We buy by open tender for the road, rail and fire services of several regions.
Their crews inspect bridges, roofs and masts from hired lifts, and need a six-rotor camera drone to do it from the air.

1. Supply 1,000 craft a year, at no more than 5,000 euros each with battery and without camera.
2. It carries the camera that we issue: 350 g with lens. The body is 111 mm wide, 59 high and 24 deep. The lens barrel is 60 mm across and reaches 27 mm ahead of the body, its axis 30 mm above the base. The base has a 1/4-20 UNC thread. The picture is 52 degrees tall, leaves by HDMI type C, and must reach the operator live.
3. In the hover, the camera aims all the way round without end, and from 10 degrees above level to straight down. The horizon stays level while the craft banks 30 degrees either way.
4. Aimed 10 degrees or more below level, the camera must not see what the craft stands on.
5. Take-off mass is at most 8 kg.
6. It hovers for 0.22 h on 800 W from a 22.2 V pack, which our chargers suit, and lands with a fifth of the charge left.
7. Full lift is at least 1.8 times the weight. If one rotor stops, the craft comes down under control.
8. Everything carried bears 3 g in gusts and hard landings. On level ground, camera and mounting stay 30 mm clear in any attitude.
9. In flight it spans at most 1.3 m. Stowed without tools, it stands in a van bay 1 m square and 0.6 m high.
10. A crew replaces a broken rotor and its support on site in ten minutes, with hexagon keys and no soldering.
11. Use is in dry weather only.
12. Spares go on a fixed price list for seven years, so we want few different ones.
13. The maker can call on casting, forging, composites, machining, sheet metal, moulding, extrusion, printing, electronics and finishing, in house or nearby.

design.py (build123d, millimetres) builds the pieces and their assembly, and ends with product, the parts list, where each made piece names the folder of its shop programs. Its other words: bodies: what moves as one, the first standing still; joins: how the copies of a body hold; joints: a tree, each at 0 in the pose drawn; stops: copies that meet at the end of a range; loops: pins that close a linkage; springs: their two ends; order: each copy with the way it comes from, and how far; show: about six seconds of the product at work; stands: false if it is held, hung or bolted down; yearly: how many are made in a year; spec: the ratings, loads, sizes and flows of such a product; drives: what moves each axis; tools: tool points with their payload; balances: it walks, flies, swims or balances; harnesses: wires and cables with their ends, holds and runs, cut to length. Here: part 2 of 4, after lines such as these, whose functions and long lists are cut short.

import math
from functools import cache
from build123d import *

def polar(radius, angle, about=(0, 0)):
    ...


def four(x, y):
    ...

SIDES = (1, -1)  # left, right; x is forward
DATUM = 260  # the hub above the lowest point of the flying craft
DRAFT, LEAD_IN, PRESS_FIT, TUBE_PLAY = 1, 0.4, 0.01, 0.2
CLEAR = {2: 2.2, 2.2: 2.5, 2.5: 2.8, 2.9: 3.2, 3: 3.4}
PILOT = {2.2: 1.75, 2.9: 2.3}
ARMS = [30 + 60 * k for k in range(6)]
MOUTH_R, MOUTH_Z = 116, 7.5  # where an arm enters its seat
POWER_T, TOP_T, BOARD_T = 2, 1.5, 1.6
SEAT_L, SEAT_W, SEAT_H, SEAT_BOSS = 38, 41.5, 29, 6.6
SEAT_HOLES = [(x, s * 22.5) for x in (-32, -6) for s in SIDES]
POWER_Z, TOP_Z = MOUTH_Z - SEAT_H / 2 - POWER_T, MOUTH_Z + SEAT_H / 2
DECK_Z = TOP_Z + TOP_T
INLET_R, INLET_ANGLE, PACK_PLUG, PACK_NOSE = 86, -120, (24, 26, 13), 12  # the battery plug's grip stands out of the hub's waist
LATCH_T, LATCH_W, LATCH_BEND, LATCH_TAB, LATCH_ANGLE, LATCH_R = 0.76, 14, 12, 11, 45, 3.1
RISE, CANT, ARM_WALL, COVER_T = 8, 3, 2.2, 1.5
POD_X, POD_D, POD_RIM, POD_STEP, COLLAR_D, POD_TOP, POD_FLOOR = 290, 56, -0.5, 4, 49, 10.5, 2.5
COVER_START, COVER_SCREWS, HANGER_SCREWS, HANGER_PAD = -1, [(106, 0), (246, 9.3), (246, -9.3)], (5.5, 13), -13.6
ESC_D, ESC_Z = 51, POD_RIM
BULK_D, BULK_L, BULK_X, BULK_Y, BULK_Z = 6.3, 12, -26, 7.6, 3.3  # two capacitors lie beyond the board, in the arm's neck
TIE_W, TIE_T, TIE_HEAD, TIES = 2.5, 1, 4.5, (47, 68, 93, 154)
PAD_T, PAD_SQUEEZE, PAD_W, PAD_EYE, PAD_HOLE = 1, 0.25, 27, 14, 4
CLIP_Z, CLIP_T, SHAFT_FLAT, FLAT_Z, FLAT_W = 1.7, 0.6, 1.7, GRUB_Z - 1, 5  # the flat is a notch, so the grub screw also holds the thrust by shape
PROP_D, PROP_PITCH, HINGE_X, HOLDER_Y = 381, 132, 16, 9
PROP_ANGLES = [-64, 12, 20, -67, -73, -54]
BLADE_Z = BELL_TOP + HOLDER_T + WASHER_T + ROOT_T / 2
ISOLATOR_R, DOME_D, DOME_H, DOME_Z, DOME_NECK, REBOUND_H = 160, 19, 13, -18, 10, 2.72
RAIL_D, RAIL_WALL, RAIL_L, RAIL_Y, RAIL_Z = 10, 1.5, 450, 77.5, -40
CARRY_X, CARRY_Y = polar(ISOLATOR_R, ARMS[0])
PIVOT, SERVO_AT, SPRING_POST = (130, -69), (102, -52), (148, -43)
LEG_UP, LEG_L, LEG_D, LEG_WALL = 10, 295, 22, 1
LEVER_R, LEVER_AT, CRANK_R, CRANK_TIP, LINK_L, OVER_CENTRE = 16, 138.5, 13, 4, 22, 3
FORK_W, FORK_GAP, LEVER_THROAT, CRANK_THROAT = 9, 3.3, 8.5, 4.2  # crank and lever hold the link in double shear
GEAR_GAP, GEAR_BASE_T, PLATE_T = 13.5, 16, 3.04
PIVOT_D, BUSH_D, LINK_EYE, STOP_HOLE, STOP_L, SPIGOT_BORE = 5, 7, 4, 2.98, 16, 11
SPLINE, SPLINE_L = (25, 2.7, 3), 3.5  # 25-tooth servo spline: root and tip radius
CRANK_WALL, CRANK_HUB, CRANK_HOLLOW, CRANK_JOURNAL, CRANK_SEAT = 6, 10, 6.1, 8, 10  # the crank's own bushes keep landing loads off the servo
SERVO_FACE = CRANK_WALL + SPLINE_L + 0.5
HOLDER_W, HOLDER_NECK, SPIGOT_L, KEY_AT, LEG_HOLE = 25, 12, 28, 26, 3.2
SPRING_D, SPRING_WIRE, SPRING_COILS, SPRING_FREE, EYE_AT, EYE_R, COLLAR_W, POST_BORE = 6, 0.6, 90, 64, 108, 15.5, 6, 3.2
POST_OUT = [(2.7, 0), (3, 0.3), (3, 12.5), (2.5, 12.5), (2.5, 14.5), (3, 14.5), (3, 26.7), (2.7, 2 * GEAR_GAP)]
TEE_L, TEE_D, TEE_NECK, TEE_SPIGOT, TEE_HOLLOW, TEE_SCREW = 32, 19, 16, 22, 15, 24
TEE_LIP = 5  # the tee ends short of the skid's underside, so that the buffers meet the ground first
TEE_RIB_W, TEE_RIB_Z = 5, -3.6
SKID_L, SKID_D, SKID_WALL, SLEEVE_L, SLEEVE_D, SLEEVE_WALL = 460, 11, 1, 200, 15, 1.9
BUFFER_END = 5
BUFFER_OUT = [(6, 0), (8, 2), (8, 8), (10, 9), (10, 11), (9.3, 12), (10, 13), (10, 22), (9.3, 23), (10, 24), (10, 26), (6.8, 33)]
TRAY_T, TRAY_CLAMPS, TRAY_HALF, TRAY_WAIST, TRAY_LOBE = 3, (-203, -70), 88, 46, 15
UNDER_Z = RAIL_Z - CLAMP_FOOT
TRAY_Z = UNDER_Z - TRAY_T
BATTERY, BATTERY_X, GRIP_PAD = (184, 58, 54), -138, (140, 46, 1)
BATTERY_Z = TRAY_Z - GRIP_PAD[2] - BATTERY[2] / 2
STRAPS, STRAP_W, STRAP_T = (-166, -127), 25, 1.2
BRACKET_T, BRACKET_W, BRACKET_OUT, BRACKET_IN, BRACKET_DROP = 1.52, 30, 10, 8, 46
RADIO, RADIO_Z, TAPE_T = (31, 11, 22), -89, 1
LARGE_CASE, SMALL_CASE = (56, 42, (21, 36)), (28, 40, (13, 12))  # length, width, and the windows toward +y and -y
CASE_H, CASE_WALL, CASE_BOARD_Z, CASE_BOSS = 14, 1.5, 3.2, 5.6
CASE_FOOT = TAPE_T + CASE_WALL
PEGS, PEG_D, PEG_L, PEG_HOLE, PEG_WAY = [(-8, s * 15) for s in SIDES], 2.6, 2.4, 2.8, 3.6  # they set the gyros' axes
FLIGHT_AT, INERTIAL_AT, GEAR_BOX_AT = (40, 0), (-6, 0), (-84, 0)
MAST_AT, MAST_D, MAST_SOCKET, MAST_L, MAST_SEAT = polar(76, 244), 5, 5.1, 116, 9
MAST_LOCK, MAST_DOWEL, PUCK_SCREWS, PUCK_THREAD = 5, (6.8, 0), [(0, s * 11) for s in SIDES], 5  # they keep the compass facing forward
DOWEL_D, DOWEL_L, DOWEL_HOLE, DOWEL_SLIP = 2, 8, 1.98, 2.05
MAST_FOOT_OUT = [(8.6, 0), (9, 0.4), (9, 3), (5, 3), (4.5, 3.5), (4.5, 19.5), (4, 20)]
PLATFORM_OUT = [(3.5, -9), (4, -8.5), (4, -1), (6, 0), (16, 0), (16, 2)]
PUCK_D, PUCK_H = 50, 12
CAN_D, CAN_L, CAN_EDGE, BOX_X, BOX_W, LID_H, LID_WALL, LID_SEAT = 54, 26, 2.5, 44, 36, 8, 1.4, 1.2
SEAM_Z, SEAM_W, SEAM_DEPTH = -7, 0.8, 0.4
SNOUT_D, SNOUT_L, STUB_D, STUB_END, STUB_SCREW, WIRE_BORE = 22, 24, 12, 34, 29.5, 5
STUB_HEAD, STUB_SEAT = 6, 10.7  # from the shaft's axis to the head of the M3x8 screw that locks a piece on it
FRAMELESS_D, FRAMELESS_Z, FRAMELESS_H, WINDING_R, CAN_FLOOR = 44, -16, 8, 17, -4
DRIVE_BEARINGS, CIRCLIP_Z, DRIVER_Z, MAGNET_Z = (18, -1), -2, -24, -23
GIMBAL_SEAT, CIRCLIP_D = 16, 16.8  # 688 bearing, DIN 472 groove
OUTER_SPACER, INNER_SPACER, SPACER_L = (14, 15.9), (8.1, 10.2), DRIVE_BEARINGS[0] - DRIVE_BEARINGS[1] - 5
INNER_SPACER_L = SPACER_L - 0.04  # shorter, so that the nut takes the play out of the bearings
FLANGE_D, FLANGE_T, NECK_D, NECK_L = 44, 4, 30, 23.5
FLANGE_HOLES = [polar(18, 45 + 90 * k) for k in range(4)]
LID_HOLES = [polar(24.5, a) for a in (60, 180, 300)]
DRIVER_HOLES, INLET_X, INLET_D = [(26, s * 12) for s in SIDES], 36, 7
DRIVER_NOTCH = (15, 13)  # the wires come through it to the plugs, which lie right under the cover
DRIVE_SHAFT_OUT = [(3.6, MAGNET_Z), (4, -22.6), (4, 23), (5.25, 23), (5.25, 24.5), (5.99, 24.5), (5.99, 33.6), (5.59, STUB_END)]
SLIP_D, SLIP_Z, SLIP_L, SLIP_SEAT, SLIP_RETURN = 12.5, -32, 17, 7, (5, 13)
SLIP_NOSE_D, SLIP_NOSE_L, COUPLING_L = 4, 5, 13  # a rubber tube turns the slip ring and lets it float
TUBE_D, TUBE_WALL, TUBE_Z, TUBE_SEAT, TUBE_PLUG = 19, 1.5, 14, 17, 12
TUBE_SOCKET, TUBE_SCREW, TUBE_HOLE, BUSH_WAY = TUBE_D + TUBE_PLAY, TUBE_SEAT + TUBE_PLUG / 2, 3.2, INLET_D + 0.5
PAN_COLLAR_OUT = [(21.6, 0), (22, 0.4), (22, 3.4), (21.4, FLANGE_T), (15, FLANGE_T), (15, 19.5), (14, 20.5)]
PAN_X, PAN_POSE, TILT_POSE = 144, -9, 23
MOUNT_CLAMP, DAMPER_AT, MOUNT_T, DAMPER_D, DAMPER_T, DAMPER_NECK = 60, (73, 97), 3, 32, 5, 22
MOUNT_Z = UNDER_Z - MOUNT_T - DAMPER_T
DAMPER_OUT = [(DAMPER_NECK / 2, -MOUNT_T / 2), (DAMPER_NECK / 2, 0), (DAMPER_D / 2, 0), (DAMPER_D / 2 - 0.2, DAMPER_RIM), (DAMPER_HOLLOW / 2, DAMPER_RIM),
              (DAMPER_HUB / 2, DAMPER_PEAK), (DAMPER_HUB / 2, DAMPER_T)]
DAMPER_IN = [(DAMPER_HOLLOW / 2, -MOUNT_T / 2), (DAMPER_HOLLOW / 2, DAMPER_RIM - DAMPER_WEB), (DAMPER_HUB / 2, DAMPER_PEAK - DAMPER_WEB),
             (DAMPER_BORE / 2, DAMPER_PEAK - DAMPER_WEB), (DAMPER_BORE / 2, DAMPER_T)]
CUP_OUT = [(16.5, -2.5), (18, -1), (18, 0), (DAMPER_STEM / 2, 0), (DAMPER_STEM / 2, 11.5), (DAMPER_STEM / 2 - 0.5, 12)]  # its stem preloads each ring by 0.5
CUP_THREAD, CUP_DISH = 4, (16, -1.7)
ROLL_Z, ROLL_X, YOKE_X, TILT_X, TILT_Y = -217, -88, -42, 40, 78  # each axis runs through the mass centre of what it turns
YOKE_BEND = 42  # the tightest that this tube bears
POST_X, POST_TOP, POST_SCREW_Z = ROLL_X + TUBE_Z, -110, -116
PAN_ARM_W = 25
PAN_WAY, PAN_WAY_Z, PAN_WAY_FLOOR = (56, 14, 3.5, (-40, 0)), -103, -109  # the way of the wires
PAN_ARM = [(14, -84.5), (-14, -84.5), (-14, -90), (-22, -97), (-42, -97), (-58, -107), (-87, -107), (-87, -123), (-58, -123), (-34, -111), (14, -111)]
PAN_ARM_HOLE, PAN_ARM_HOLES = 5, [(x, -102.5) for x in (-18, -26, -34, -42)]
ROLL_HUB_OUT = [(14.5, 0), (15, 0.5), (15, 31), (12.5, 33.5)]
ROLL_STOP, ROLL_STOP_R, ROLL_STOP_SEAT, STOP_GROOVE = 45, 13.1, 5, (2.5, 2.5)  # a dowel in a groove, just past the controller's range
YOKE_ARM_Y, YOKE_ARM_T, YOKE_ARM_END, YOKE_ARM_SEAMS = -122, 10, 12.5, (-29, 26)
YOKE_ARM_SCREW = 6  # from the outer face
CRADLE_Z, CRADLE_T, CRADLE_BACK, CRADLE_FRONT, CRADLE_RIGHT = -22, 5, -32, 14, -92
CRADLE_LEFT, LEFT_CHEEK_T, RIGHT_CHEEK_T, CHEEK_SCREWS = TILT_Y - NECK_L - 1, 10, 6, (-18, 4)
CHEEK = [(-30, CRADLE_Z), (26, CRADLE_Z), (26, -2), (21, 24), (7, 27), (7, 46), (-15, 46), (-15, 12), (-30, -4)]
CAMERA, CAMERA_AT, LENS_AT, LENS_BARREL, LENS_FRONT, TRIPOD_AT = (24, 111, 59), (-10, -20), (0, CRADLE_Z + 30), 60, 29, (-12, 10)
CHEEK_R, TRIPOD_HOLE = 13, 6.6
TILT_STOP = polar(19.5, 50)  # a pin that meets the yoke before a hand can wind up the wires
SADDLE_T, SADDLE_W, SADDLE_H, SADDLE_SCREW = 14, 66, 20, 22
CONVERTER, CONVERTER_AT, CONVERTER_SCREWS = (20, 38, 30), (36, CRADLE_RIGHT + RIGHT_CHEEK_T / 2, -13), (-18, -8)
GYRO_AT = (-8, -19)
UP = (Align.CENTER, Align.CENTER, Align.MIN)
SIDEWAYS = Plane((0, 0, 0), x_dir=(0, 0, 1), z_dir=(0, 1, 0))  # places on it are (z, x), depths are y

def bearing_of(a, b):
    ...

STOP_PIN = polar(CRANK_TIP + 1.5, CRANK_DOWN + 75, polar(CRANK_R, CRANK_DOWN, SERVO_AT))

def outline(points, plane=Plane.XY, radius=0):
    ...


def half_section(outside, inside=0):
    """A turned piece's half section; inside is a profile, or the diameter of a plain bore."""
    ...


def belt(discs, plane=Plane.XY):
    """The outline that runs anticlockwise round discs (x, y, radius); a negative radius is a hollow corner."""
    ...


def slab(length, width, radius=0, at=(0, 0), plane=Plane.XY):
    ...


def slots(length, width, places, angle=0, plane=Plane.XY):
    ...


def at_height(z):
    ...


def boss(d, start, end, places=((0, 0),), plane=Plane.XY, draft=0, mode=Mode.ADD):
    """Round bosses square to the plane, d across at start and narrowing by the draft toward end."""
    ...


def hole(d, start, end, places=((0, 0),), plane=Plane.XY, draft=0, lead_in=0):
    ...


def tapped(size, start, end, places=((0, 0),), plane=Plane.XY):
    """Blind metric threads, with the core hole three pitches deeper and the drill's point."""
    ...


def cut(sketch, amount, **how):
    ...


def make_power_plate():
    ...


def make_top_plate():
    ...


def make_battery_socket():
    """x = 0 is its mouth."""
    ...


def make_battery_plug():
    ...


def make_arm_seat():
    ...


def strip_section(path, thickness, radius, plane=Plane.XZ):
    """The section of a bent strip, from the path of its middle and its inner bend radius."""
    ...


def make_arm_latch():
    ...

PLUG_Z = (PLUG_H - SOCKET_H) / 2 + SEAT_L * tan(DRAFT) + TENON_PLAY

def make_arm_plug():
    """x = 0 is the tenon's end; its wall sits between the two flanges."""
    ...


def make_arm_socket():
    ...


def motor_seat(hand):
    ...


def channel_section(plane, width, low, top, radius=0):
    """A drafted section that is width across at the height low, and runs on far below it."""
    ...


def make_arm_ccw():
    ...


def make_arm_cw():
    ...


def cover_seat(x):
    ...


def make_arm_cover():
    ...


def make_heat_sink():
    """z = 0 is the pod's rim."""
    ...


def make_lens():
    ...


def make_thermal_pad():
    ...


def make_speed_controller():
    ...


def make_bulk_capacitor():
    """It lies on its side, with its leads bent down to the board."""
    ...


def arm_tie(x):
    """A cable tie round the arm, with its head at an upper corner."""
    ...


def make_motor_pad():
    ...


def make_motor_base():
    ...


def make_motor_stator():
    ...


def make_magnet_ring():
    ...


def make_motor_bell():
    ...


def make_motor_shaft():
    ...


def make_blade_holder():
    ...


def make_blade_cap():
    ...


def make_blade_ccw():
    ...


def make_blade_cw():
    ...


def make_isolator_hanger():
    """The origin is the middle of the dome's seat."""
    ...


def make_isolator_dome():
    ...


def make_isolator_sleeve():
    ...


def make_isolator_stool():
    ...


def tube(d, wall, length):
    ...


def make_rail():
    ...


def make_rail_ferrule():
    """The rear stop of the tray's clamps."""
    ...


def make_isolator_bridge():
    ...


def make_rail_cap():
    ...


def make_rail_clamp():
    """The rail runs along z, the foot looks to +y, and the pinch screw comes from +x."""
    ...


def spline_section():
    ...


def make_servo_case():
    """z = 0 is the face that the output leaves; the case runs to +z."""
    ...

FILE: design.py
def make_servo_output():
    with BuildPart() as output:
        extrude(spline_section(), SPLINE_L)
        boss(6, SPLINE_L, SERVO_FACE - CRANK_WALL + 6)
        hole(2.5, 0, 7.5)
    return output.part


def fork_gap(throat, angle=0):
    cut(slab(20, 30, at=(throat + 10, 0), plane=Plane(Rot(0, 0, angle))), FORK_GAP / 2, both=True)


def make_crank():
    """It lies shut in between the flanges of its two bushes."""
    rear, front = -GEAR_GAP - PLATE_T, CRANK_WALL + SPLINE_L
    with BuildPart() as crank:
        extrude(belt([(0, 0, CRANK_HUB / 2), (CRANK_R, 0, CRANK_TIP)]), FORK_W / 2, both=True)
        boss(CRANK_HUB - 0.4, 1.15 - GEAR_GAP, CRANK_WALL - 1.15)
        boss(CRANK_JOURNAL - 0.05, rear, front)
        hole(CRANK_HOLLOW, rear, FORK_W / 2)
        cut(spline_section(), front)
        hole(LINK_EYE, rear, front, [(CRANK_R, 0)])
        fork_gap(CRANK_THROAT)
    return crank.part


def make_link():
    with BuildPart() as link:
        extrude(belt([(0, 0, CRANK_TIP), (LINK_L / 2, -22.6, -20), (LINK_L, 0, CRANK_TIP), (LINK_L / 2, 22.6, -20)]), PLATE_T)
        hole(LINK_EYE, 0, PLATE_T, [(0, 0), (LINK_L, 0)])
    return link.part


def make_leg_holder():
    """It pivots about z, and the leg runs along +x."""
    half, edge, pin = HOLDER_W / 2, LEG_D / 2 - 1, polar(LEVER_R, LEVER_AT)
    with BuildPart() as holder:
        extrude(belt([(0, 0, 8), (HOLDER_NECK - 0.5, -edge - 1, 0.5), (HOLDER_NECK - 0.5, edge + 1, 0.5)]), half, both=True)
        extrude(belt([(0, 0, 7.5), (6, 6, 3), (*pin, 4.5)]), FORK_W / 2, both=True)
        fork_gap(LEVER_THROAT, LEVER_AT)
        boss(LEG_D - 2 * LEG_WALL - TUBE_PLAY, HOLDER_NECK, HOLDER_NECK + SPIGOT_L, plane=Plane.YZ)
        chamfer(holder.edges().group_by(Axis.X)[-1], LEAD_IN)
        hole(SPIGOT_BORE, HOLDER_NECK + SPIGOT_L, HOLDER_NECK, plane=Plane.YZ)
        hole(BUSH_D, -half, half)
        hole(LINK_EYE, -half, half, [pin])
        hole(3, 0, half, [(KEY_AT, 0)])
    return holder.part


def make_leg():
    """z runs from the pivot."""
    with BuildPart() as leg:
        boss(LEG_D, HOLDER_NECK, LEG_L - TEE_NECK)
        hole(LEG_D - 2 * LEG_WALL, 0, LEG_L)
        hole(LEG_HOLE, 0, LEG_D, [(KEY_AT, 0)], SIDEWAYS)
        hole(LEG_HOLE, 0, -LEG_D, [(0, LEG_L - TEE_SCREW)], Plane.YZ)
    return leg.part


def make_spring_collar():
    with BuildPart() as collar:
        boss(LEG_D + 3.6, 0, COLLAR_W, draft=DRAFT)
        extrude(slots(2 * EYE_R + COLLAR_W, COLLAR_W, [(0, 0)]), 2.5)
        hole(LEG_D + 0.2, 0, COLLAR_W, draft=DRAFT / 2)
        hole(2.4, 0, 2.5, [(s * EYE_R, 0) for s in SIDES])
    return collar.part


def make_spring_post():
    with BuildPart() as post:
        revolve(half_section(POST_OUT, POST_BORE), Axis.Z)
    return post.part


SPRING_EYE = polar(EYE_R, LEG_UP + 90, polar(EYE_AT, LEG_UP, PIVOT))
SPRING_WAY = bearing_of(SPRING_POST, SPRING_EYE)
SPRING_START, SPRING_L = polar(3, SPRING_WAY, SPRING_POST), round(math.dist(SPRING_POST, SPRING_EYE) - 3.4, 1)


def make_leg_spring():
    with BuildPart() as spring:
        boss(SPRING_D, 0, SPRING_L)
        hole(SPRING_D - 2 * SPRING_WIRE, 0, SPRING_L)
    return spring.part


def make_skid_tee():
    """The skid runs along y, and the leg comes from -x."""
    plug, end = (LEG_D - TUBE_PLAY) / 2 - LEG_WALL, -TEE_NECK - TEE_SPIGOT
    with BuildPart() as tee:
        boss(TEE_D, -TEE_L / 2, TEE_L / 2, plane=SIDEWAYS)
        revolve(outline([(0, 0), (0, TEE_D / 2 - 0.6), (0.1 - TEE_NECK, LEG_D / 2), (-TEE_NECK, plug), (end + 0.6, plug), (end, plug - 0.6), (end, 0)]), Axis.X)
        for s in SIDES:
            hole(SLEEVE_D + 0.4, s * TEE_L / 2, 0, plane=SIDEWAYS, draft=DRAFT / 2)
        hole(TEE_HOLLOW, end, -TEE_D / 2 - 0.2, plane=Plane.YZ, draft=DRAFT / 2)
        rib = slab(TEE_RIB_W, TEE_RIB_W, at=(0, TEE_RIB_Z - TEE_RIB_W / 2), plane=Plane.YZ.offset(end))
        extrude(rib, -end - TEE_D / 2, taper=-DRAFT / 2)
        hole(PILOT[2.9], 0, -LEG_D, [(-TEE_SCREW, 0)])
        split(bisect_by=Plane.YZ.offset(TEE_LIP), keep=Keep.BOTTOM)
    return tee.part


def make_skid():
    return tube(SKID_D, SKID_WALL, SKID_L - 2 * BUFFER_END)


def make_skid_sleeve():
    return tube(SLEEVE_D, SLEEVE_WALL, SLEEVE_L)


def make_skid_buffer():
    with BuildPart() as buffer:
        revolve(half_section(BUFFER_OUT), Axis.Z)
        hole(SKID_D - 0.4, BUFFER_OUT[-1][1], BUFFER_END, lead_in=LEAD_IN)
    return buffer.part


# Battery tray, radios and avionics

def make_battery_tray():
    rear, front = TRAY_CLAMPS
    edge = [(front + TRAY_LOBE, TRAY_HALF), (front - TRAY_LOBE, TRAY_HALF), (front - 3 * TRAY_LOBE, TRAY_WAIST),
            (rear + 3 * TRAY_LOBE, TRAY_WAIST), (rear + TRAY_LOBE, TRAY_HALF), (rear - TRAY_LOBE, TRAY_HALF)]
    with BuildPart() as tray:
        extrude(outline(edge + [(x, -y) for x, y in edge[::-1]], radius=6), TRAY_T)
        cut(slots(STRAP_W + 2, 4, [(x, s * (BATTERY[1] / 2 + 1.9)) for x in STRAPS for s in SIDES]), TRAY_T)
        cut(slots(26, 14, [(x, s * 52) for x in TRAY_CLAMPS for s in SIDES], 90), TRAY_T)
        hole(CLEAR[3], 0, TRAY_T, [(x, s * CARRY_Y) for x in TRAY_CLAMPS for s in SIDES])
    return tray.part


def make_grip_pad():
    with BuildPart() as pad:
        extrude(slab(*GRIP_PAD[:2], 4), GRIP_PAD[2])
    return pad.part


def make_battery():
    with BuildPart() as battery:
        Box(*BATTERY)
        fillet(battery.edges(), 4)
        cut(slab(BATTERY[1] - 14, BATTERY[2] - 12, 9, plane=Plane.YZ.offset(-BATTERY[0] / 2)), 0.6)  # the open end of the shrink sleeve
    return battery.part


def make_balance_plug():
    """JST XH, seven ways at 2.5; the wires enter at x = 0."""
    with BuildPart() as plug:
        extrude(slab(19.8, 4.1, plane=Plane.YZ), 7.5)
        extrude(slab(20.7, 5.7, plane=Plane.YZ), 1)
        hole(1, 7.5, 3, [(2.5 * k, 0) for k in range(-3, 4)], Plane.YZ)
    return plug.part


def make_battery_strap():
    half, low, top = BATTERY[1] / 2, -BATTERY[2] / 2, UNDER_Z - BATTERY_Z
    loop = lambda more: belt([(half - 4, low + 4, 4 + more), (half - 0.1, top - 0.1, 0.1 + more), (0.1 - half, top - 0.1, 0.1 + more), (4 - half, low + 4, 4 + more)], Plane.YZ)
    with BuildPart() as strap:
        extrude(loop(STRAP_T), STRAP_W / 2, both=True)
        extrude(slab(16, 4, 1.5, (12 - half, low - 2.5), Plane.YZ), STRAP_W / 2 + 2, both=True)
        cut(loop(0), STRAP_W, both=True)
    return strap.part


BRACKET_PATH = [(-BRACKET_IN, -BRACKET_T / 2), (BRACKET_OUT - BRACKET_T / 2, -BRACKET_T / 2), (BRACKET_OUT - BRACKET_T / 2, -BRACKET_DROP)]
BRACKET_WINDOW, BRACKET_WINDOW_Z = (18, 9), -16


def make_radio_bracket():
    with BuildPart() as bracket:
        extrude(strip_section(BRACKET_PATH, BRACKET_T, BRACKET_T), BRACKET_W / 2, both=True)
        fillet(bracket.edges().filter_by(Axis.Z).group_by(Axis.X)[0] + bracket.edges().filter_by(Axis.X).group_by(Axis.Z)[0], 3)
        hole(CLEAR[3], 0, -BRACKET_T)
        cut(slots(*BRACKET_WINDOW, [(0, BRACKET_WINDOW_Z)], plane=Plane.YZ), BRACKET_OUT)
    return bracket.part


def make_radio():
    with BuildPart() as radio:
        Box(*RADIO)
        fillet(radio.edges().filter_by(Axis.Y), 2)
        with Locations((0, RADIO[1] / 2, 0)), GridLocations(4, 1, 6, 1):
            Box(1.6, 2, RADIO[2] - 6, mode=Mode.SUBTRACT)
        boss(3, RADIO[1] / 2, RADIO[1] / 2 + 0.8, four(RADIO[2] / 2 - 2.3, RADIO[0] / 2 - 2.3), SIDEWAYS, draft=25)  # screw heads
    return radio.part


def make_transmitter():
    with BuildPart() as transmitter:
        add(make_radio())
        boss(6.35, -RADIO[2] / 2, -RADIO[2] / 2 - 14)  # SMA jack, 1/4-36
    return transmitter.part


def make_aerial():
    with BuildPart() as aerial:
        revolve(half_section([(7, -64), (9, -62), (9, -59), (2.5, -56), (2.5, -22), (4, -19), (4, 0)]), Axis.Z)
        with BuildSketch():
            RegularPolygon(4.1, 6, major_radius=False)
        extrude(amount=-8)
        hole(6.35, 0, -5)
    return aerial.part


def make_status_lamp():
    with BuildPart() as lamp:
        boss(16, 0, 28)
        fillet(lamp.edges().group_by(Axis.Z)[-1], 6)
    return lamp.part


def case_screws(size):
    return [(s * (size[0] / 2 - CASE_BOSS), 0) for s in SIDES]


def case_body(size, inset):
    with BuildPart() as body:
        extrude(slab(size[0] - 2 * inset, size[1] - 2 * inset, 4 - inset), CASE_H - inset, taper=1.5 * DRAFT)
        fillet(body.edges().group_by(Axis.Z)[-1], 2 - inset)
    return body.part


def case_notches(size):
    with BuildPart() as notches:
        for s, width in zip(SIDES, size[2]):
            extrude(channel_section(Plane.XZ, width + 0.6, 0, CASE_H - 3.5, 1), -s * size[1])
    return notches.part


def case(size):
    with BuildPart() as shell:
        add(case_body(size, 0))
        add(case_body(size, CASE_WALL), mode=Mode.SUBTRACT)
        add(case_notches(size), mode=Mode.SUBTRACT)
        boss(4.6, CASE_H - CASE_WALL, CASE_BOARD_Z + BOARD_T, case_screws(size), draft=DRAFT)
        hole(PILOT[2.2], CASE_BOARD_Z + BOARD_T, CASE_H - CASE_WALL, case_screws(size), draft=DRAFT / 2)
    return shell.part


def case_floor(size, pegs=()):
    """z = 0 is the shell's rim. Its tongues close the windows up to the board, and the two screws clamp floor, board and shell."""
    with BuildPart() as floor:
        extrude(slab(*size[:2], 4), -CASE_WALL)
        for s, width in zip(SIDES, size[2]):
            extrude(slab(width + 0.2, CASE_WALL - 0.2, at=(0, s * (size[1] - CASE_WALL) / 2)), CASE_BOARD_Z + BOARD_T - 0.3, taper=1.5 * DRAFT)
        boss(7.4, 0, CASE_BOARD_Z, case_screws(size), draft=DRAFT)
        hole(4.8, -CASE_WALL, CASE_BOARD_Z - CASE_WALL, case_screws(size), draft=DRAFT)
        hole(CLEAR[2.2], 0, CASE_BOARD_Z, case_screws(size))
        for place in pegs:
            boss(PEG_D, -CASE_WALL, -CASE_WALL - PEG_L, [place], draft=DRAFT)
    return floor.part


def case_board(size):
    with BuildPart() as board:
        extrude(slab(size[0] - 4.4, size[1] - 4.4, 2), BOARD_T)
        hole(CLEAR[2.2], 0, BOARD_T, case_screws(size))
    return board.part


def case_tape(size, pegs=()):
    with BuildPart() as tape:
        extrude(slab(*size[:2], 4), TAPE_T)
        for place in pegs:
            hole(PEG_WAY, 0, TAPE_T, [place])
    return tape.part


def make_large_case():
    return case(LARGE_CASE)


def make_small_case():
    return case(SMALL_CASE)


def make_large_floor():
    return case_floor(LARGE_CASE)


def make_small_floor():
    return case_floor(SMALL_CASE, PEGS)


def make_large_tape():
    return case_tape(LARGE_CASE)


def make_small_tape():
    return case_tape(SMALL_CASE, PEGS)


def make_flight_controller():
    return case_board(LARGE_CASE)


def make_gear_controller():
    return case_board(LARGE_CASE)


def make_inertial_board():
    return case_board(SMALL_CASE)


def make_mast_foot():
    with BuildPart() as foot:
        revolve(half_section(MAST_FOOT_OUT, 3), Axis.Z)
        hole(MAST_SOCKET, MAST_FOOT_OUT[-1][1], MAST_SEAT, lead_in=LEAD_IN)
        hole(CLEAR[2], 0, -MAST_D, [(0, MAST_SEAT + MAST_LOCK)], Plane.YZ)
        hole(DOWEL_HOLE, 0, MAST_SEAT, [MAST_DOWEL])
    return foot.part


def make_mast():
    with BuildPart() as mast:
        boss(MAST_D, 0, MAST_L)
        hole(2, -MAST_D, MAST_D, [(0, MAST_LOCK), (0, MAST_L - MAST_LOCK)], Plane.YZ)
    return mast.part


def make_mast_platform():
    with BuildPart() as platform:
        revolve(half_section(PLATFORM_OUT), Axis.Z)
        hole(MAST_SOCKET, PLATFORM_OUT[0][1], 0, lead_in=LEAD_IN)
        hole(CLEAR[2], 0, -MAST_D, [(0, -MAST_LOCK)], Plane.YZ)
        hole(CLEAR[2], 0, PLATFORM_OUT[-1][1], PUCK_SCREWS)
    return platform.part


def make_compass_puck():
    with BuildPart() as puck:
        boss(PUCK_D, 0, PUCK_H)
        fillet(puck.edges().group_by(Axis.Z)[-1], 7)
        chamfer(puck.edges().group_by(Axis.Z)[0], 1.5)
        hole(2, 0, PUCK_THREAD, PUCK_SCREWS)
    return puck.part


# Gimbal drive, the same on all three axes

def keyhole(inset, plane=Plane.XY, can=CAN_D):
    """The outline of can and box."""
    with BuildSketch(plane) as sketch:
        Circle(can / 2 - inset)
        Rectangle(BOX_X - inset, BOX_W - 2 * inset, align=(Align.MIN, Align.CENTER))
        waist, tip = [v for v in sketch.vertices() if 1 < v.X < can / 2], sketch.vertices().group_by(Axis.X)[-1]
        fillet(waist, 6 + inset)
        fillet([v for v in sketch.vertices() if abs(v.X - tip[0].X) < 0.01], 5.5 - inset)
    return sketch.sketch


def make_drive_housing():
    with BuildPart() as housing:
        extrude(keyhole(0), -CAN_L)
        chamfer(housing.edges().group_by(Axis.Z)[-1], CAN_EDGE)
        cut(keyhole(-1, at_height(SEAM_Z)) - keyhole(SEAM_DEPTH, at_height(SEAM_Z)), SEAM_W)
        boss(SNOUT_D - 0.04, 0, SNOUT_L)
        chamfer(housing.edges().group_by(Axis.Z)[-1], LEAD_IN)
        cut(keyhole(2, at_height(-CAN_L), FRAMELESS_D + 4), CAN_L + DRIVER_Z)
        hole(FRAMELESS_D, -CAN_L, FRAMELESS_Z + FRAMELESS_H)
        hole(FRAMELESS_D - 2, -CAN_L, CAN_FLOOR)
        cut(slab(12, BOX_W - 4, 3.5, (BOX_X - 8, 0), at_height(-CAN_L)), CAN_L + CAN_FLOOR)
        cut(slab(20, 16, at=(CAN_D / 2, 0), plane=at_height(-CAN_L)), CAN_L - 12)
        hole(GIMBAL_SEAT, CAN_FLOOR, SNOUT_L - 1, lead_in=LEAD_IN)
        hole(GIMBAL_SEAT - 2, 0, SNOUT_L)
        hole(CIRCLIP_D, CIRCLIP_Z - 0.1, CIRCLIP_Z + 1)
        hole(2.5, CAN_FLOOR, 0, FLANGE_HOLES)
        hole(INLET_D, CAN_FLOOR, 0, [(INLET_X, 0)])
        tapped(2, -CAN_L, 6 - CAN_L, LID_HOLES)
        tapped(2, DRIVER_Z, DRIVER_Z + 6, DRIVER_HOLES)
    return housing.part


def lid_body(inset):
    """The cover stands on z = 0, turned over against the housing."""
    with BuildPart() as body:
        loft([keyhole(inset), keyhole(inset + 0.2, at_height(LID_H - 1.5 - inset / 2)), keyhole(inset / 2 + 1.7, at_height(LID_H - inset))], ruled=True)
    return body.part


def lid_wells(more):
    """The notches in which the cover's screws sit, grown by more."""
    with BuildPart() as wells:
        for x, y in LID_HOLES:
            seat = Plane(Pos(x, y, LID_SEAT - more) * Rot(0, 0, bearing_of((0, 0), (x, y))))
            loft([slots(14.4 + 2 * (more + flare), 4.4 + 2 * (more + flare), [(5, 0)], plane=seat.offset(z)) for z, flare in ((0, 0), (10, 0.3))], ruled=True)
    return wells.part


def make_drive_cover():
    with BuildPart() as room:
        add(lid_body(LID_WALL))
        add(lid_wells(LID_WALL), mode=Mode.SUBTRACT)
    with BuildPart() as cover:
        add(lid_body(0))
        add(lid_wells(0), mode=Mode.SUBTRACT)
        add(room.part, mode=Mode.SUBTRACT)
        hole(CLEAR[2], 0, LID_H, LID_HOLES)
    return cover.part


def make_pan_cover():
    with BuildPart() as cover:
        add(make_drive_cover())
        boss(SLIP_D + 3.4, LID_H, LID_H + SLIP_SEAT, draft=DRAFT)
        hole(SLIP_D + 0.25, LID_H - LID_WALL, LID_H + SLIP_SEAT, draft=DRAFT / 2)
        hole(6, 0, LID_H, [SLIP_RETURN])
    return cover.part


def make_drive_shaft():
    with BuildPart() as shaft:
        revolve(half_section(DRIVE_SHAFT_OUT, WIRE_BORE), Axis.Z)
        hole(3, 0, STUB_D, [(0, STUB_SCREW)], Plane.YZ)
    return shaft.part


def make_outer_spacer():
    return ring(*OUTER_SPACER, SPACER_L)


def make_inner_spacer():
    return ring(*INNER_SPACER, INNER_SPACER_L)


def make_gimbal_stator():
    with BuildPart() as stator:
        boss(FRAMELESS_D - 0.05, 0, FRAMELESS_H)
        hole(26, 0, FRAMELESS_H)
        with PolarLocations(16, 12, 15):
            Box(8, 1.4, FRAMELESS_H, align=UP, mode=Mode.SUBTRACT)
        with Locations((0, 0, -3)), PolarLocations(WINDING_R, 12):
            Box(6, 6, FRAMELESS_H + 6, align=UP)
    return stator.part


def make_gimbal_rotor():
    with BuildPart() as rotor:
        boss(25.2, 0, FRAMELESS_H)
        boss(10.4, 0, DRIVE_BEARINGS[1] - FRAMELESS_Z)
        hole(8.03, 0, CAN_L)
    return rotor.part


def make_gimbal_driver():
    with BuildPart() as board:
        extrude(keyhole(2.5, can=FRAMELESS_D + 4), BOARD_T)
        hole(8, 0, BOARD_T)
        cut(slab(*DRIVER_NOTCH, 1, (BOX_X - 3, 0)), BOARD_T)
        hole(CLEAR[2], 0, BOARD_T, DRIVER_HOLES)
    return board.part


def make_slip_ring_case():
    with BuildPart() as capsule:
        boss(SLIP_D, 0, -SLIP_L)
        hole(5, 0, -10)
    return capsule.part


def make_slip_ring_rotor():
    with BuildPart() as rotor:
        boss(4.9, 0, -10)
        boss(SLIP_NOSE_D, 0, SLIP_NOSE_L)
    return rotor.part


GROOVE_END = ROLL_STOP - math.degrees((STOP_GROOVE[0] - DOWEL_D) / 2 / ROLL_STOP_R)


def make_drive_foot():
    """It holds the roll drive on the post, and the tilt drive on the yoke."""
    with BuildPart() as foot:
        boss(FLANGE_D, 0, FLANGE_T)
        split(bisect_by=Plane.YZ.offset(TUBE_SEAT), keep=Keep.BOTTOM)
        with BuildSketch() as neck:
            Circle(NECK_D / 2)
            Rectangle(TUBE_SEAT, TUBE_D, align=(Align.MIN, Align.CENTER))
            fillet([v for v in neck.vertices() if 1 < v.X < TUBE_SEAT - 1], 3.5)
        extrude(amount=NECK_L)
        boss(TUBE_D - 2 * TUBE_WALL - TUBE_PLAY, TUBE_SEAT, TUBE_SEAT + TUBE_PLUG, [(0, TUBE_Z)], Plane.YZ)
        chamfer(foot.edges().group_by(Axis.X)[-1], LEAD_IN)
        hole(SNOUT_D, 0, NECK_L, lead_in=LEAD_IN)
        hole(CLEAR[2.5], 0, FLANGE_T, FLANGE_HOLES)
        tapped(3, TUBE_D / 2 - TUBE_WALL, TUBE_D / 2 - TUBE_WALL - 6, [(TUBE_Z, TUBE_SCREW)], SIDEWAYS)
        with BuildSketch(at_height(NECK_L)):
            SlotArc(Edge.make_three_point_arc(*[polar(ROLL_STOP_R, a) for a in (-GROOVE_END, 0, GROOVE_END)]), STOP_GROOVE[0])
        extrude(amount=-STOP_GROOVE[1], mode=Mode.SUBTRACT)
    return foot.part


# Gimbal frame

def make_mount_bar():
    x, y = DAMPER_AT[0], DAMPER_AT[1] - CARRY_Y
    end = [(MOUNT_CLAMP, 0, 7), (x, y, DAMPER_D / 2 + 1), (MOUNT_CLAMP - 14, 15, -8)]
    with BuildPart() as bar:
        extrude(belt(end + [(-a, b, r) for a, b, r in end[::-1]]), MOUNT_T)
        hole(CLEAR[3], 0, MOUNT_T, [(s * a, b) for a, b, _ in end[:2] for s in SIDES])
    return bar.part


def make_mount_plate():
    corners = [(*place, DAMPER_D / 2 + 3) for place in four(*DAMPER_AT)]
    hollows = [(0, 66, -24), (-80, 0, -34), (0, -66, -24), (70, 0, -34)]
    with BuildPart() as plate:
        extrude(belt([disc for pair in zip(corners, hollows) for disc in pair]), MOUNT_T)
        hole(DAMPER_NECK, 0, MOUNT_T, four(*DAMPER_AT))
        hole(SNOUT_D + 0.2, 0, MOUNT_T)
        hole(CLEAR[2.5], 0, MOUNT_T, FLANGE_HOLES)
        hole(BUSH_WAY, 0, MOUNT_T, [(-INLET_X, 0)])
    return plate.part


def make_damper_ring():
    """A thin cone of 40 Shore A joins the rim in the plate to the hub on the stem: the gimbal hangs at 17 Hz, and the rim is its bump stop."""
    with BuildPart() as ring:
        revolve(half_section(DAMPER_OUT, DAMPER_IN), Axis.Z)
    return ring.part


def make_damper_cup():
    with BuildPart() as cup:
        revolve(half_section(CUP_OUT), Axis.Z)
        tapped(3, CUP_OUT[-1][1], CUP_THREAD)
        hole(CUP_DISH[0], CUP_OUT[0][1], CUP_DISH[1])
    return cup.part


def make_pan_collar():
    with BuildPart() as collar:
        revolve(half_section(PAN_COLLAR_OUT), Axis.Z)
        hole(SNOUT_D, 0, SNOUT_L, lead_in=LEAD_IN)
        hole(CLEAR[2.5], 0, FLANGE_T, FLANGE_HOLES)
    return collar.part


def stub_screw_hole(place, plane):
    hole(CLEAR[3], 0, STUB_SEAT, [place], plane)
    hole(STUB_HEAD, STUB_SEAT, 20, [place], plane)


def make_pan_arm():
    top = PAN_ARM[0][1]
    with BuildPart() as arm:
        with BuildSketch(Plane.XZ) as side:
            Polygon(*PAN_ARM, align=None)
            fillet([v for v in side.vertices() if v.Y < top - 1], 3.5)
        extrude(amount=PAN_ARM_W / 2, both=True)
        hole(STUB_D, top, MOUNT_Z - STUB_END, lead_in=LEAD_IN)
        hole(8, top, PAN_WAY_Z - 5)
        hole(TUBE_SOCKET, top, ROLL_Z, [(POST_X, 0)])
        cut(slab(*PAN_WAY, at_height(top)), PAN_WAY_FLOOR - top)
        hole(INLET_D, PAN_ARM[0][0], -20, [(0, PAN_WAY_Z)], Plane.YZ)
        hole(PAN_ARM_HOLE, -PAN_ARM_W, PAN_ARM_W, PAN_ARM_HOLES, Plane.XZ)
        stub_screw_hole((0, MOUNT_Z - STUB_SCREW), Plane.YZ)
        hole(3, PAN_ARM[6][0], POST_X, [(0, POST_SCREW_Z)], Plane.YZ)
    return arm.part


def make_post():
    """z runs up from the roll axis."""
    with BuildPart() as post:
        boss(TUBE_D, TUBE_SEAT, POST_TOP - ROLL_Z)
        hole(TUBE_D - 2 * TUBE_WALL, 0, -ROLL_Z)
        hole(BUSH_WAY, 0, -TUBE_D, [(0, INLET_X)], Plane.YZ)
        hole(TUBE_HOLE, 0, -TUBE_D, [(0, POST_SCREW_Z - ROLL_Z)], Plane.YZ)
        hole(TUBE_HOLE, 0, -TUBE_D, [(TUBE_SCREW, 0)], SIDEWAYS)
    return post.part

HUB_X = ROLL_X + NECK_L + 1


def make_roll_hub():
    with BuildPart() as hub:
        revolve(half_section(ROLL_HUB_OUT), Axis.Z)
        hole(STUB_D, 0, ROLL_X + STUB_END - HUB_X, lead_in=LEAD_IN)
        hole(INLET_D, 0, YOKE_X - HUB_X)
        hole(TUBE_SOCKET, -NECK_D, NECK_D, [(YOKE_X - HUB_X, 0)], SIDEWAYS)
        stub_screw_hole((0, ROLL_X + STUB_SCREW - HUB_X), Plane.YZ)
        hole(3, 0, -NECK_D, [(0, YOKE_X - HUB_X)], Plane.YZ)
        hole(DOWEL_HOLE, 0, ROLL_STOP_SEAT + 1, [(-ROLL_STOP_R, 0)])
    return hub.part


YOKE_PATH = [(YOKE_X, YOKE_ARM_Y + 2), (YOKE_X, TILT_Y - TUBE_Z), (TILT_X - TUBE_SEAT, TILT_Y - TUBE_Z)]
YOKE_SCREWS = [(YOKE_X, 0), (YOKE_X, YOKE_ARM_Y + YOKE_ARM_SCREW)]  # they place and clock hub and arm


def make_yoke_tube():
    with BuildPart() as yoke:
        with BuildLine() as path:
            FilletPolyline(*YOKE_PATH, radius=YOKE_BEND)
        with BuildSketch(Plane((*YOKE_PATH[0], 0), x_dir=(0, 0, 1), z_dir=(0, 1, 0))):
            Circle(TUBE_D / 2)
            Circle(TUBE_D / 2 - TUBE_WALL, mode=Mode.SUBTRACT)
        sweep(path=path.line)
        hole(BUSH_WAY, YOKE_X, YOKE_X - TUBE_D, plane=Plane.YZ)
        hole(BUSH_WAY, TILT_Y - TUBE_Z, TILT_Y, [(0, TILT_X - INLET_X)], SIDEWAYS)
        hole(TUBE_HOLE, 0, -TUBE_D, [(TILT_X - TUBE_SCREW, TILT_Y - TUBE_Z)])
        hole(TUBE_HOLE, 0, TUBE_D, YOKE_SCREWS)
    return yoke.part


def make_yoke_arm():
    """z = 0 is its outer face."""
    with BuildPart() as arm:
        extrude(belt([(YOKE_X, 0, YOKE_ARM_END), (8, -50, -40), (TILT_X, 0, 16), (8, 50, -40)]), -YOKE_ARM_T)
        hole(TUBE_SOCKET, -YOKE_ARM_T, -2, [(YOKE_X, 0)], lead_in=LEAD_IN)
        hole(GIMBAL_SEAT, 0, -5.5, [(TILT_X, 0)], lead_in=LEAD_IN)
        hole(GIMBAL_SEAT - 2, 0, -YOKE_ARM_T, [(TILT_X, 0)])
        for s in SIDES:
            cut(belt([(-12 + s * x, s * y, 1.6) for x, y in ((5.5, 0), (10, -3.5), (10, 3.5))]), -3)
            cut(belt([(-12 + s * x, s * y, 1.6) for x, y in ((0, 4), (3.5, 6.8), (-3.5, 6.8))]), -3)
        cut(slab(18, 14, 2, (12, 0)), -1)
        for x in YOKE_ARM_SEAMS:
            cut(outline([(x - SEAM_W / 2, 0), (x, -SEAM_DEPTH), (x + SEAM_W / 2, 0)], Plane.XZ), 20, both=True)
        hole(3, 0, 2 * YOKE_ARM_END, [(-YOKE_ARM_SCREW, YOKE_X)], SIDEWAYS)
    return arm.part


def make_cradle_base():
    """z = 0 is the face that the camera stands on."""
    middle = (CRADLE_BACK + CRADLE_FRONT) / 2
    with BuildPart() as base:
        extrude(slab(CRADLE_FRONT - CRADLE_BACK, CRADLE_LEFT - CRADLE_RIGHT, 2, (middle, (CRADLE_LEFT + CRADLE_RIGHT) / 2)), -CRADLE_T)
        for y, length in ((-61, 36), (-21, 38), (31, 18)):
            cut(slab(30, length, 4, (middle - 4, y)), 1.6 - CRADLE_T)
        hole(TRIPOD_HOLE, 0, -CRADLE_T, [TRIPOD_AT])  # 1/4-20 UNC camera screw
        hole(CLEAR[2.5], 0, -CRADLE_T, CRADLE_SCREWS)
        tapped(2.5, CRADLE_FRONT, CRADLE_FRONT - 7, [(LENS_AT[0] + s * SADDLE_SCREW, -CRADLE_T / 2) for s in SIDES], Plane.YZ)
    return base.part


CRADLE_SCREWS = [(x, y) for y in (CRADLE_LEFT - LEFT_CHEEK_T / 2, CRADLE_RIGHT + RIGHT_CHEEK_T / 2) for x in CHEEK_SCREWS]


def make_left_cheek():
    with BuildPart() as cheek:
        extrude(belt([(-23, CRADLE_Z + 1, 1), (9, CRADLE_Z + 1, 1), (*TILT_STOP, 4), (0, 0, CHEEK_R)]), LEFT_CHEEK_T)
        hole(STOP_HOLE, 0, LEFT_CHEEK_T, [TILT_STOP])
        hole(STUB_D, 0, LEFT_CHEEK_T, lead_in=LEAD_IN)
        stub_screw_hole((STUB_SCREW - NECK_L - 1, 0), SIDEWAYS)
        tapped(2.5, CRADLE_Z, CRADLE_Z + 6, [(LEFT_CHEEK_T / 2, x) for x in CHEEK_SCREWS], SIDEWAYS)
    return cheek.part


def make_right_cheek():
    with BuildPart() as cheek:
        with BuildSketch() as side:
            Polygon(*CHEEK, align=None)
            fillet([v for v in side.vertices() if v.Y > CRADLE_Z + 1], 3.5)
        extrude(amount=RIGHT_CHEEK_T)
        cut(belt([(12, 0, 3.5), (17.5, 0, 3.5), (14.5, 17, 3.5), (12, 17, 3.5)]), RIGHT_CHEEK_T)
        hole(6, 0, RIGHT_CHEEK_T)
        hole(PEG_HOLE, 0, RIGHT_CHEEK_T, PEGS, Plane(Pos(*GYRO_AT) * Rot(0, 0, -90)))
        tapped(2.5, CRADLE_Z, CRADLE_Z + 6, [(RIGHT_CHEEK_T / 2, x) for x in CHEEK_SCREWS], SIDEWAYS)
        tapped(2.5, CHEEK[1][0], CHEEK[1][0] - 6, [(z, RIGHT_CHEEK_T / 2) for z in CONVERTER_SCREWS], Plane.YZ)
    return cheek.part


def make_lens_saddle():
    """The origin is the lens's axis."""
    low = CRADLE_Z - CRADLE_T - LENS_AT[1]
    with BuildPart() as saddle:
        extrude(slab(SADDLE_W, SADDLE_H, 2, (0, low + SADDLE_H / 2)), SADDLE_T)
        hole(LENS_BARREL + 0.2, 0, SADDLE_T)
        hole(CLEAR[2.5], 0, SADDLE_T, [(s * SADDLE_SCREW, low + CRADLE_T / 2) for s in SIDES])
    return saddle.part


HDMI_AT = (CAMERA_AT[0] - CAMERA[0] / 2, 18, CRADLE_Z + 11)


def make_camera():
    x, y = CAMERA_AT
    right, top = y - CAMERA[1] / 2, CRADLE_Z + CAMERA[2]
    with BuildPart() as camera:
        extrude(slab(*CAMERA[:2], 4, CAMERA_AT, at_height(CRADLE_Z)), CAMERA[2])
        extrude(slab(30, 24, 9, (x + 9, right + 12.5), at_height(CRADLE_Z)), CAMERA[2] - 9)
        boss(LENS_BARREL, x + CAMERA[0] / 2 - 0.5, LENS_FRONT, [LENS_AT], Plane.YZ)
        chamfer(camera.edges().group_by(Axis.X)[-1], 2)
        hole(46, LENS_FRONT, LENS_FRONT - 3, [LENS_AT], Plane.YZ, 70)
        boss(9, top - 9, top - 6.5, [(x + 17, right + 12.5)])
        extrude(slab(72, 36, 2, (y + 14, top - 22), Plane.YZ.offset(HDMI_AT[0])), -2)
        boss(16, HDMI_AT[0], HDMI_AT[0] - 1.5, [(right + 16, top - 30)], Plane.YZ)
        cut(slab(10.4, 2.4, at=HDMI_AT[1:], plane=Plane.YZ.offset(HDMI_AT[0])), 6)  # HDMI type C
        hole(6.35, CRADLE_Z, CRADLE_Z + 6, [TRIPOD_AT])  # 1/4-20 UNC
    return camera.part


def make_video_plug():
    with BuildPart() as plug:
        extrude(slab(14, 7, 2, plane=Plane.YZ), -16)
        extrude(slab(10.42, 2.42, plane=Plane.YZ), 6)  # HDMI type C
    return plug.part


def make_camera_screw():
    with BuildPart() as screw:
        boss(22, 0, -6)
        chamfer(screw.edges().group_by(Axis.Z)[0], 1)
        hole(2, 0, -6, [polar(11.5, 20 * k) for k in range(18)])
        cut(slab(12, 1.8, plane=at_height(-6)), 1.5)
        boss(6.35, 0, CRADLE_T + 4.5)
    return screw.part


def make_video_converter():
    with BuildPart() as converter:
        Box(*CONVERTER)
        chamfer(converter.edges(), 1.5)
        hole(CLEAR[2.5], -CONVERTER[0], CONVERTER[0], [(0, z - CONVERTER_AT[2]) for z in CONVERTER_SCREWS], Plane.YZ)
    return converter.part


# Standard parts

CAP_HEADS = {2: (3.8, 2, 1.5), 2.5: (4.5, 2.5, 2), 3: (5.5, 3, 2.5)}  # across, high, key


def key_socket(across_flats, top, depth):
    with BuildSketch(at_height(top)) as sketch:
        RegularPolygon(across_flats / 2, 6, major_radius=False)
    cut(sketch.sketch, -depth)


@cache
def cap_screw(size, length):
    across, high, key = CAP_HEADS[size]
    with BuildPart() as screw:
        revolve(half_section([(size * 0.38, -length), (size / 2, size * 0.12 - length), (size / 2, 0), (across / 2, 0), (across / 2, high * 0.9), (across * 0.45, high)]), Axis.Z)
        key_socket(key, high, high * 0.55)
    return screw.part


@cache
def button_screw(length):
    with BuildPart() as screw:
        revolve(half_section([(1.15, -length), (1.5, 0.35 - length), (1.5, 0), (2.85, 0), (2.85, 0.25), (2.6, 0.7), (1.3, 1.65)]), Axis.Z)
        key_socket(2, 1.65, 1.1)
    return screw.part


@cache
def tapping_screw(size, length):
    head, high = 0.95 * size, 0.83 * size
    with BuildPart() as screw:
        revolve(half_section([(size * 0.1, -length), (size / 2, size * 0.8 - length), (size / 2, 0), (head, 0), (head, high * 0.6), (head * 0.65, high)]), Axis.Z)
        for across in ((size, 0.5), (0.5, size)):
            cut(slab(*across, plane=at_height(high)), -high / 2)
    return screw.part


def make_grub_screw():
    with BuildPart() as screw:
        revolve(half_section([(0.9, -3), (1.25, -2.7), (1.25, 0)]), Axis.Z)
        key_socket(1.3, 0, 1.2)
    return screw.part


@cache
def shoulder_screw(d, length, thread, thread_l, head, head_h):
    """z = 0 is the shoulder's end; the thread points to -z."""
    with BuildPart() as screw:
        boss(thread, 0, -thread_l)
        boss(d - 0.04, 0, length)
        boss(head, length, length + head_h)
        chamfer(screw.edges().group_by(Axis.Z)[-1], LEAD_IN)
        key_socket(d / 2, length + head_h, head_h * 0.6)
    return screw.part


@cache
def ring(bore, outside, width):
    with BuildPart() as piece:
        boss(outside, 0, width)
        hole(bore, 0, width)
    return piece.part


def circlip(bore, outside, thickness, gap):
    with BuildPart() as clip:
        add(ring(bore, outside, thickness))
        cut(slab(outside, gap, at=(outside / 2, 0)), thickness)
    return clip.part


def nut(size, across_flats, height):
    with BuildPart() as piece:
        with BuildSketch():
            RegularPolygon(across_flats / 2, 6, major_radius=False)
        extrude(amount=height)
        hole(size, 0, height)
    return piece.part


def flanged_bush(bore, outside, length, flange, flange_t):
    """z = 0 is the face under the flange."""
    with BuildPart() as bush:
        revolve(half_section([(outside / 2, -length), (outside / 2, 0), (flange / 2, 0), (flange / 2, flange_t)], bore), Axis.Z)
    return bush.part


def make_link_pin():
    groove, r = -FORK_W - 0.1, LINK_EYE / 2 - 0.02
    with BuildPart() as pin:
        revolve(half_section([(r - 0.3, -11.5), (r, -11.2), (r, groove - 0.7), (1.6, groove - 0.7), (1.6, groove), (r, groove), (r, 0), (3, 0), (3, 1)]), Axis.Z)
    return pin.part


def dowel(d, length):
    with BuildPart() as pin:
        boss(d, 0, length)
        chamfer(pin.edges().filter_by(GeomType.CIRCLE), 0.3)
    return pin.part


# Where things stand

FLIP, ACROSS, OUTWARD = Rot(180, 0, 0), Plane.YZ.location, Plane.XZ.location  # z down, z forward, z to the right
CRAFT = Pos(0, 0, DATUM)
HANDS = [-1, 1] * 3  # 1: the rotor turns anticlockwise
SEATS = [CRAFT * Rot(0, 0, a) * Pos(MOUTH_R, 0, MOUTH_Z) for a in ARMS]
BEAMS = [seat * Rot(0, -RISE, 0) for seat in SEATS]
PODS = [beam * Pos(POD_X, 0, POD_RIM) for beam in BEAMS]
MOTORS = [beam * motor_seat(hand) * Pos(0, 0, PAD_T - PAD_SQUEEZE) for beam, hand in zip(BEAMS, HANDS)]
ROTORS = [motor * Rot(0, 0, angle - a) for motor, angle, a in zip(MOTORS, PROP_ANGLES, ARMS)]
HINGES = [rotor * Rot(0, 0, a) * Pos(HINGE_X, 0, BLADE_Z) for rotor in ROTORS for a in (0, 180)]
ISOLATORS = [CRAFT * Rot(0, 0, a) * Pos(ISOLATOR_R, 0, DOME_Z) for a in ARMS]
SIDE_ARMS = (1, 4)
INLET = CRAFT * Rot(0, 0, INLET_ANGLE) * Pos(INLET_R, 0, POWER_Z + POWER_T + PACK_PLUG[2] / 2)


def side(s, x=0):
    """The plane across the craft at x, seen so that side s lies to its +x."""
    return CRAFT * Pos(x, 0, 0) * Rot(0, 0, 90 - 90 * s) * ACROSS


def forward(x, s, place, angle=0):
    """A place (y, z) of the left side, or its mirror image, with z forward."""
    return CRAFT * Pos(x, s * place[0], place[1]) * ACROSS * Rot(0, 0, 90 - s * (90 - angle) if angle else 0)


CLAMP_ROW = sorted([(-CARRY_X, 1), (CARRY_X, 1), *[(x, -1) for x in (*TRAY_CLAMPS, PAN_X - MOUNT_CLAMP, PAN_X + MOUNT_CLAMP)]])  # x, foot up or down
CLAMPS = [side(s, x) * Pos(RAIL_Y, RAIL_Z) * Rot(90 - 90 * foot, 0, 0) for x, foot in CLAMP_ROW for s in SIDES]
LEGS = [side(s) * Pos(*PIVOT) * Rot(0, 0, LEG_UP) for s in SIDES]
SKIDS = [leg * Pos(LEG_L, 0) for leg in LEGS]
BRACKETS = [CRAFT * Pos(x, s * CARRY_Y, TRAY_Z) * Rot(0, 0, 90 * s) for x, s in zip(TRAY_CLAMPS, (-1, 1))]
RADIOS = [bracket * Pos(BRACKET_OUT + RADIO[1] / 2, 0, RADIO_Z - TRAY_Z) * Rot(0, 0, -90) for bracket in BRACKETS]
MAST = CRAFT * Pos(*MAST_AT, DECK_Z)
MAST_TOP = MAST * Pos(0, 0, MAST_SEAT + MAST_L)
MOUNT = CRAFT * Pos(PAN_X, 0, MOUNT_Z)
DAMPERS = [MOUNT * Pos(*place) for place in four(*DAMPER_AT)]
GIMBAL = CRAFT * Pos(PAN_X, 0, 0) * Rot(0, 0, PAN_POSE)
YOKE = GIMBAL * Pos(0, 0, ROLL_Z)
CRADLE = YOKE * Pos(TILT_X, 0, 0) * Rot(0, TILT_POSE, 0)
DRIVES = [MOUNT * Rot(0, 180, 0), YOKE * Pos(ROLL_X, 0, 0) * ACROSS * Rot(0, 0, 90), YOKE * Pos(TILT_X, TILT_Y, 0) * OUTWARD * Rot(0, 0, 180)]
OUTPUTS = [GIMBAL * Pos(0, 0, MOUNT_Z) * FLIP, DRIVES[1] * Rot(0, 0, 180), CRADLE * Pos(0, TILT_Y, 0) * OUTWARD * Rot(0, 0, 90)]
LIDS = [drive * Pos(0, 0, -CAN_L) * FLIP for drive in DRIVES]
GIMBAL_BEARINGS = [*[drive * Pos(0, 0, z) for drive in DRIVES for z in DRIVE_BEARINGS], YOKE * Pos(TILT_X, YOKE_ARM_Y + 5.5, 0) * OUTWARD]
STOP_PINS = [*[forward(FORK_GAP / 2, s, STOP_PIN) for s in SIDES], CRADLE * Pos(TILT_STOP[0], CRADLE_LEFT - LEFT_CHEEK_T + STOP_L, TILT_STOP[1]) * OUTWARD]
TUBE_SCREWS = [GIMBAL * Pos(PAN_ARM[6][0], 0, POST_SCREW_Z) * ACROSS * FLIP, *[drive * Pos(TUBE_SCREW, TUBE_D / 2, TUBE_Z) * SIDEWAYS.location for drive in DRIVES[1:]]]
CASES = [CRAFT * Pos(*FLIGHT_AT, DECK_Z + CASE_FOOT) * Rot(0, 0, 180), CRAFT * Pos(*GEAR_BOX_AT, UNDER_Z + CASE_FOOT) * Rot(0, 0, 90),
         CRAFT * Pos(*INERTIAL_AT, DECK_Z + CASE_FOOT), CRADLE * Pos(GYRO_AT[0], CRADLE_RIGHT - CASE_FOOT, GYRO_AT[1]) * OUTWARD * Rot(0, 0, -90)]
DOWELS = [MAST * Pos(*MAST_DOWEL, MAST_FOOT_OUT[2][1] - DOWEL_L), OUTPUTS[1] * Pos(-ROLL_STOP_R, 0, HUB_X - ROLL_X + ROLL_STOP_SEAT - DOWEL_L)]
MAST_LOCKS = [MAST * Pos(-MAST_FOOT_OUT[-2][0], 0, MAST_SEAT + MAST_LOCK), MAST_TOP * Pos(-PLATFORM_OUT[1][0], 0, -MAST_LOCK)]
ON_BOARD = Pos(0, 0, CASE_BOARD_Z)

if __name__ == "__main__":
    seat, socket, latch, plug = make_arm_seat(), make_arm_socket(), make_arm_latch(), make_arm_plug()
    arm_cw, arm_ccw, arm_cover = make_arm_cw(), make_arm_ccw(), make_arm_cover()
    controller, heat_sink, thermal_pad, lens, motor_pad = make_speed_controller(), make_heat_sink(), make_thermal_pad(), make_lens(), make_motor_pad()
    motor_base, motor_stator, magnet_ring, bell, motor_shaft = make_motor_base(), make_motor_stator(), make_magnet_ring(), make_motor_bell(), make_motor_shaft()
    grub, shaft_clip = make_grub_screw(), circlip(3.2, 7, CLIP_T, 2.7)
    holder, blade_cap, blade_cw, blade_ccw = make_blade_holder(), make_blade_cap(), make_blade_cw(), make_blade_ccw()
    hanger, dome, sleeve, stool = make_isolator_hanger(), make_isolator_dome(), make_isolator_sleeve(), make_isolator_stool()
    rail, rail_cap, rail_clamp = make_rail(), make_rail_cap(), make_rail_clamp()
    servo_case, servo_output, crank, link, link_pin = make_servo_case(), make_servo_output(), make_crank(), make_link(), make_link_pin()
    leg_holder, leg, stop_pin = make_leg_holder(), make_leg(), dowel(3, STOP_L)
    bulk_capacitor, bridge, ferrule, small_dowel = make_bulk_capacitor(), make_isolator_bridge(), make_rail_ferrule(), dowel(DOWEL_D, DOWEL_L)
    bush, crank_bush = flanged_bush(PIVOT_D + 0.02, BUSH_D + 0.04, 5, 11, 0.9), flanged_bush(CRANK_JOURNAL + 0.02, CRANK_SEAT + 0.04, 3, 15, 1)
    spring_post, spring_collar, spring = make_spring_post(), make_spring_collar(), make_leg_spring()
    tee, skid, skid_sleeve, buffer = make_skid_tee(), make_skid(), make_skid_sleeve(), make_skid_buffer()
    strap, bracket, inertial_board = make_battery_strap(), make_radio_bracket(), make_inertial_board()
    large_case, small_case, large_tape, small_tape = make_large_case(), make_small_case(), make_large_tape(), make_small_tape()
    large_floor, small_floor = make_large_floor(), make_small_floor()
    mount_bar, damper_ring, damper_cup = make_mount_bar(), make_damper_ring(), make_damper_cup()
    housing, drive_cover, drive_shaft, drive_foot, driver = make_drive_housing(), make_drive_cover(), make_drive_shaft(), make_drive_foot(), make_gimbal_driver()
    gimbal_stator, gimbal_rotor, spacer, inner_spacer = make_gimbal_stator(), make_gimbal_rotor(), make_outer_spacer(), make_inner_spacer()
    bore_clip, shaft_nut, cable_bush = circlip(12.4, CIRCLIP_D, 1, 5), nut(8, 13, 4), flanged_bush(INLET_D - 1, INLET_D - 0.1, 11, 9, 0.8)

    assembly = Compound(children=[
        CRAFT * Pos(0, 0, POWER_Z) * make_power_plate(),  # Power plate-1
        CRAFT * Pos(0, 0, TOP_Z) * make_top_plate(),  # Top plate-1
        INLET * make_battery_socket(),  # Battery socket-1
        INLET * make_battery_plug(),  # Battery plug-1
        *[at * Rot(90 - 90 * hand, 0, 0) * seat for at, hand in zip(SEATS, HANDS)],  # Arm seat
        *[at * Pos(-SEAT_L, 0, PLUG_Z) * socket for at in SEATS],  # Arm socket
        *[at * Pos(0, 0, DECK_Z - MOUTH_Z) * latch for at in SEATS],  # Arm latch
        *[at * Pos(x, y, POWER_Z - MOUTH_Z) * FLIP * tapping_screw(2.9, 9.5) for at in SEATS for x, y in SEAT_HOLES],  # Lower seat screw
        *[at * Pos(x, y, DECK_Z - MOUTH_Z + LATCH_T * (x == SEAT_HOLES[0][0])) * tapping_screw(2.9, 9.5) for at in SEATS for x, y in SEAT_HOLES],  # Upper seat screw
        *[at * arm_cw for at in BEAMS[0::2]],  # Arm CW
        *[at * arm_ccw for at in BEAMS[1::2]],  # Arm CCW
        *[at * arm_cover for at in BEAMS],  # Arm cover
        *[at * Pos(x, y, cover_seat(x)) * FLIP * tapping_screw(2.2, 6.5) for at in BEAMS for x, y in COVER_SCREWS],  # Cover screw
        BEAMS[5] * arm_tie(TIES[0]),  # Front arm tie-1
        BEAMS[3] * arm_tie(TIES[1]),  # Rear arm tie-1
        BEAMS[4] * arm_tie(TIES[2]),  # Inner arm tie-1
        BEAMS[4] * arm_tie(TIES[3]),  # Outer arm tie-1
        *[at * Pos(-SEAT_L, 0, PLUG_Z) * plug for at in SEATS],  # Arm plug
        *[at * Pos(POD_X, 0, ESC_Z) * controller for at in BEAMS],  # Speed controller
        *[at * Pos(POD_X, s * BULK_Y, ESC_Z) * bulk_capacitor for at in BEAMS for s in SIDES],  # Bulk capacitor
        *[at * heat_sink for at in PODS],  # Heat sink
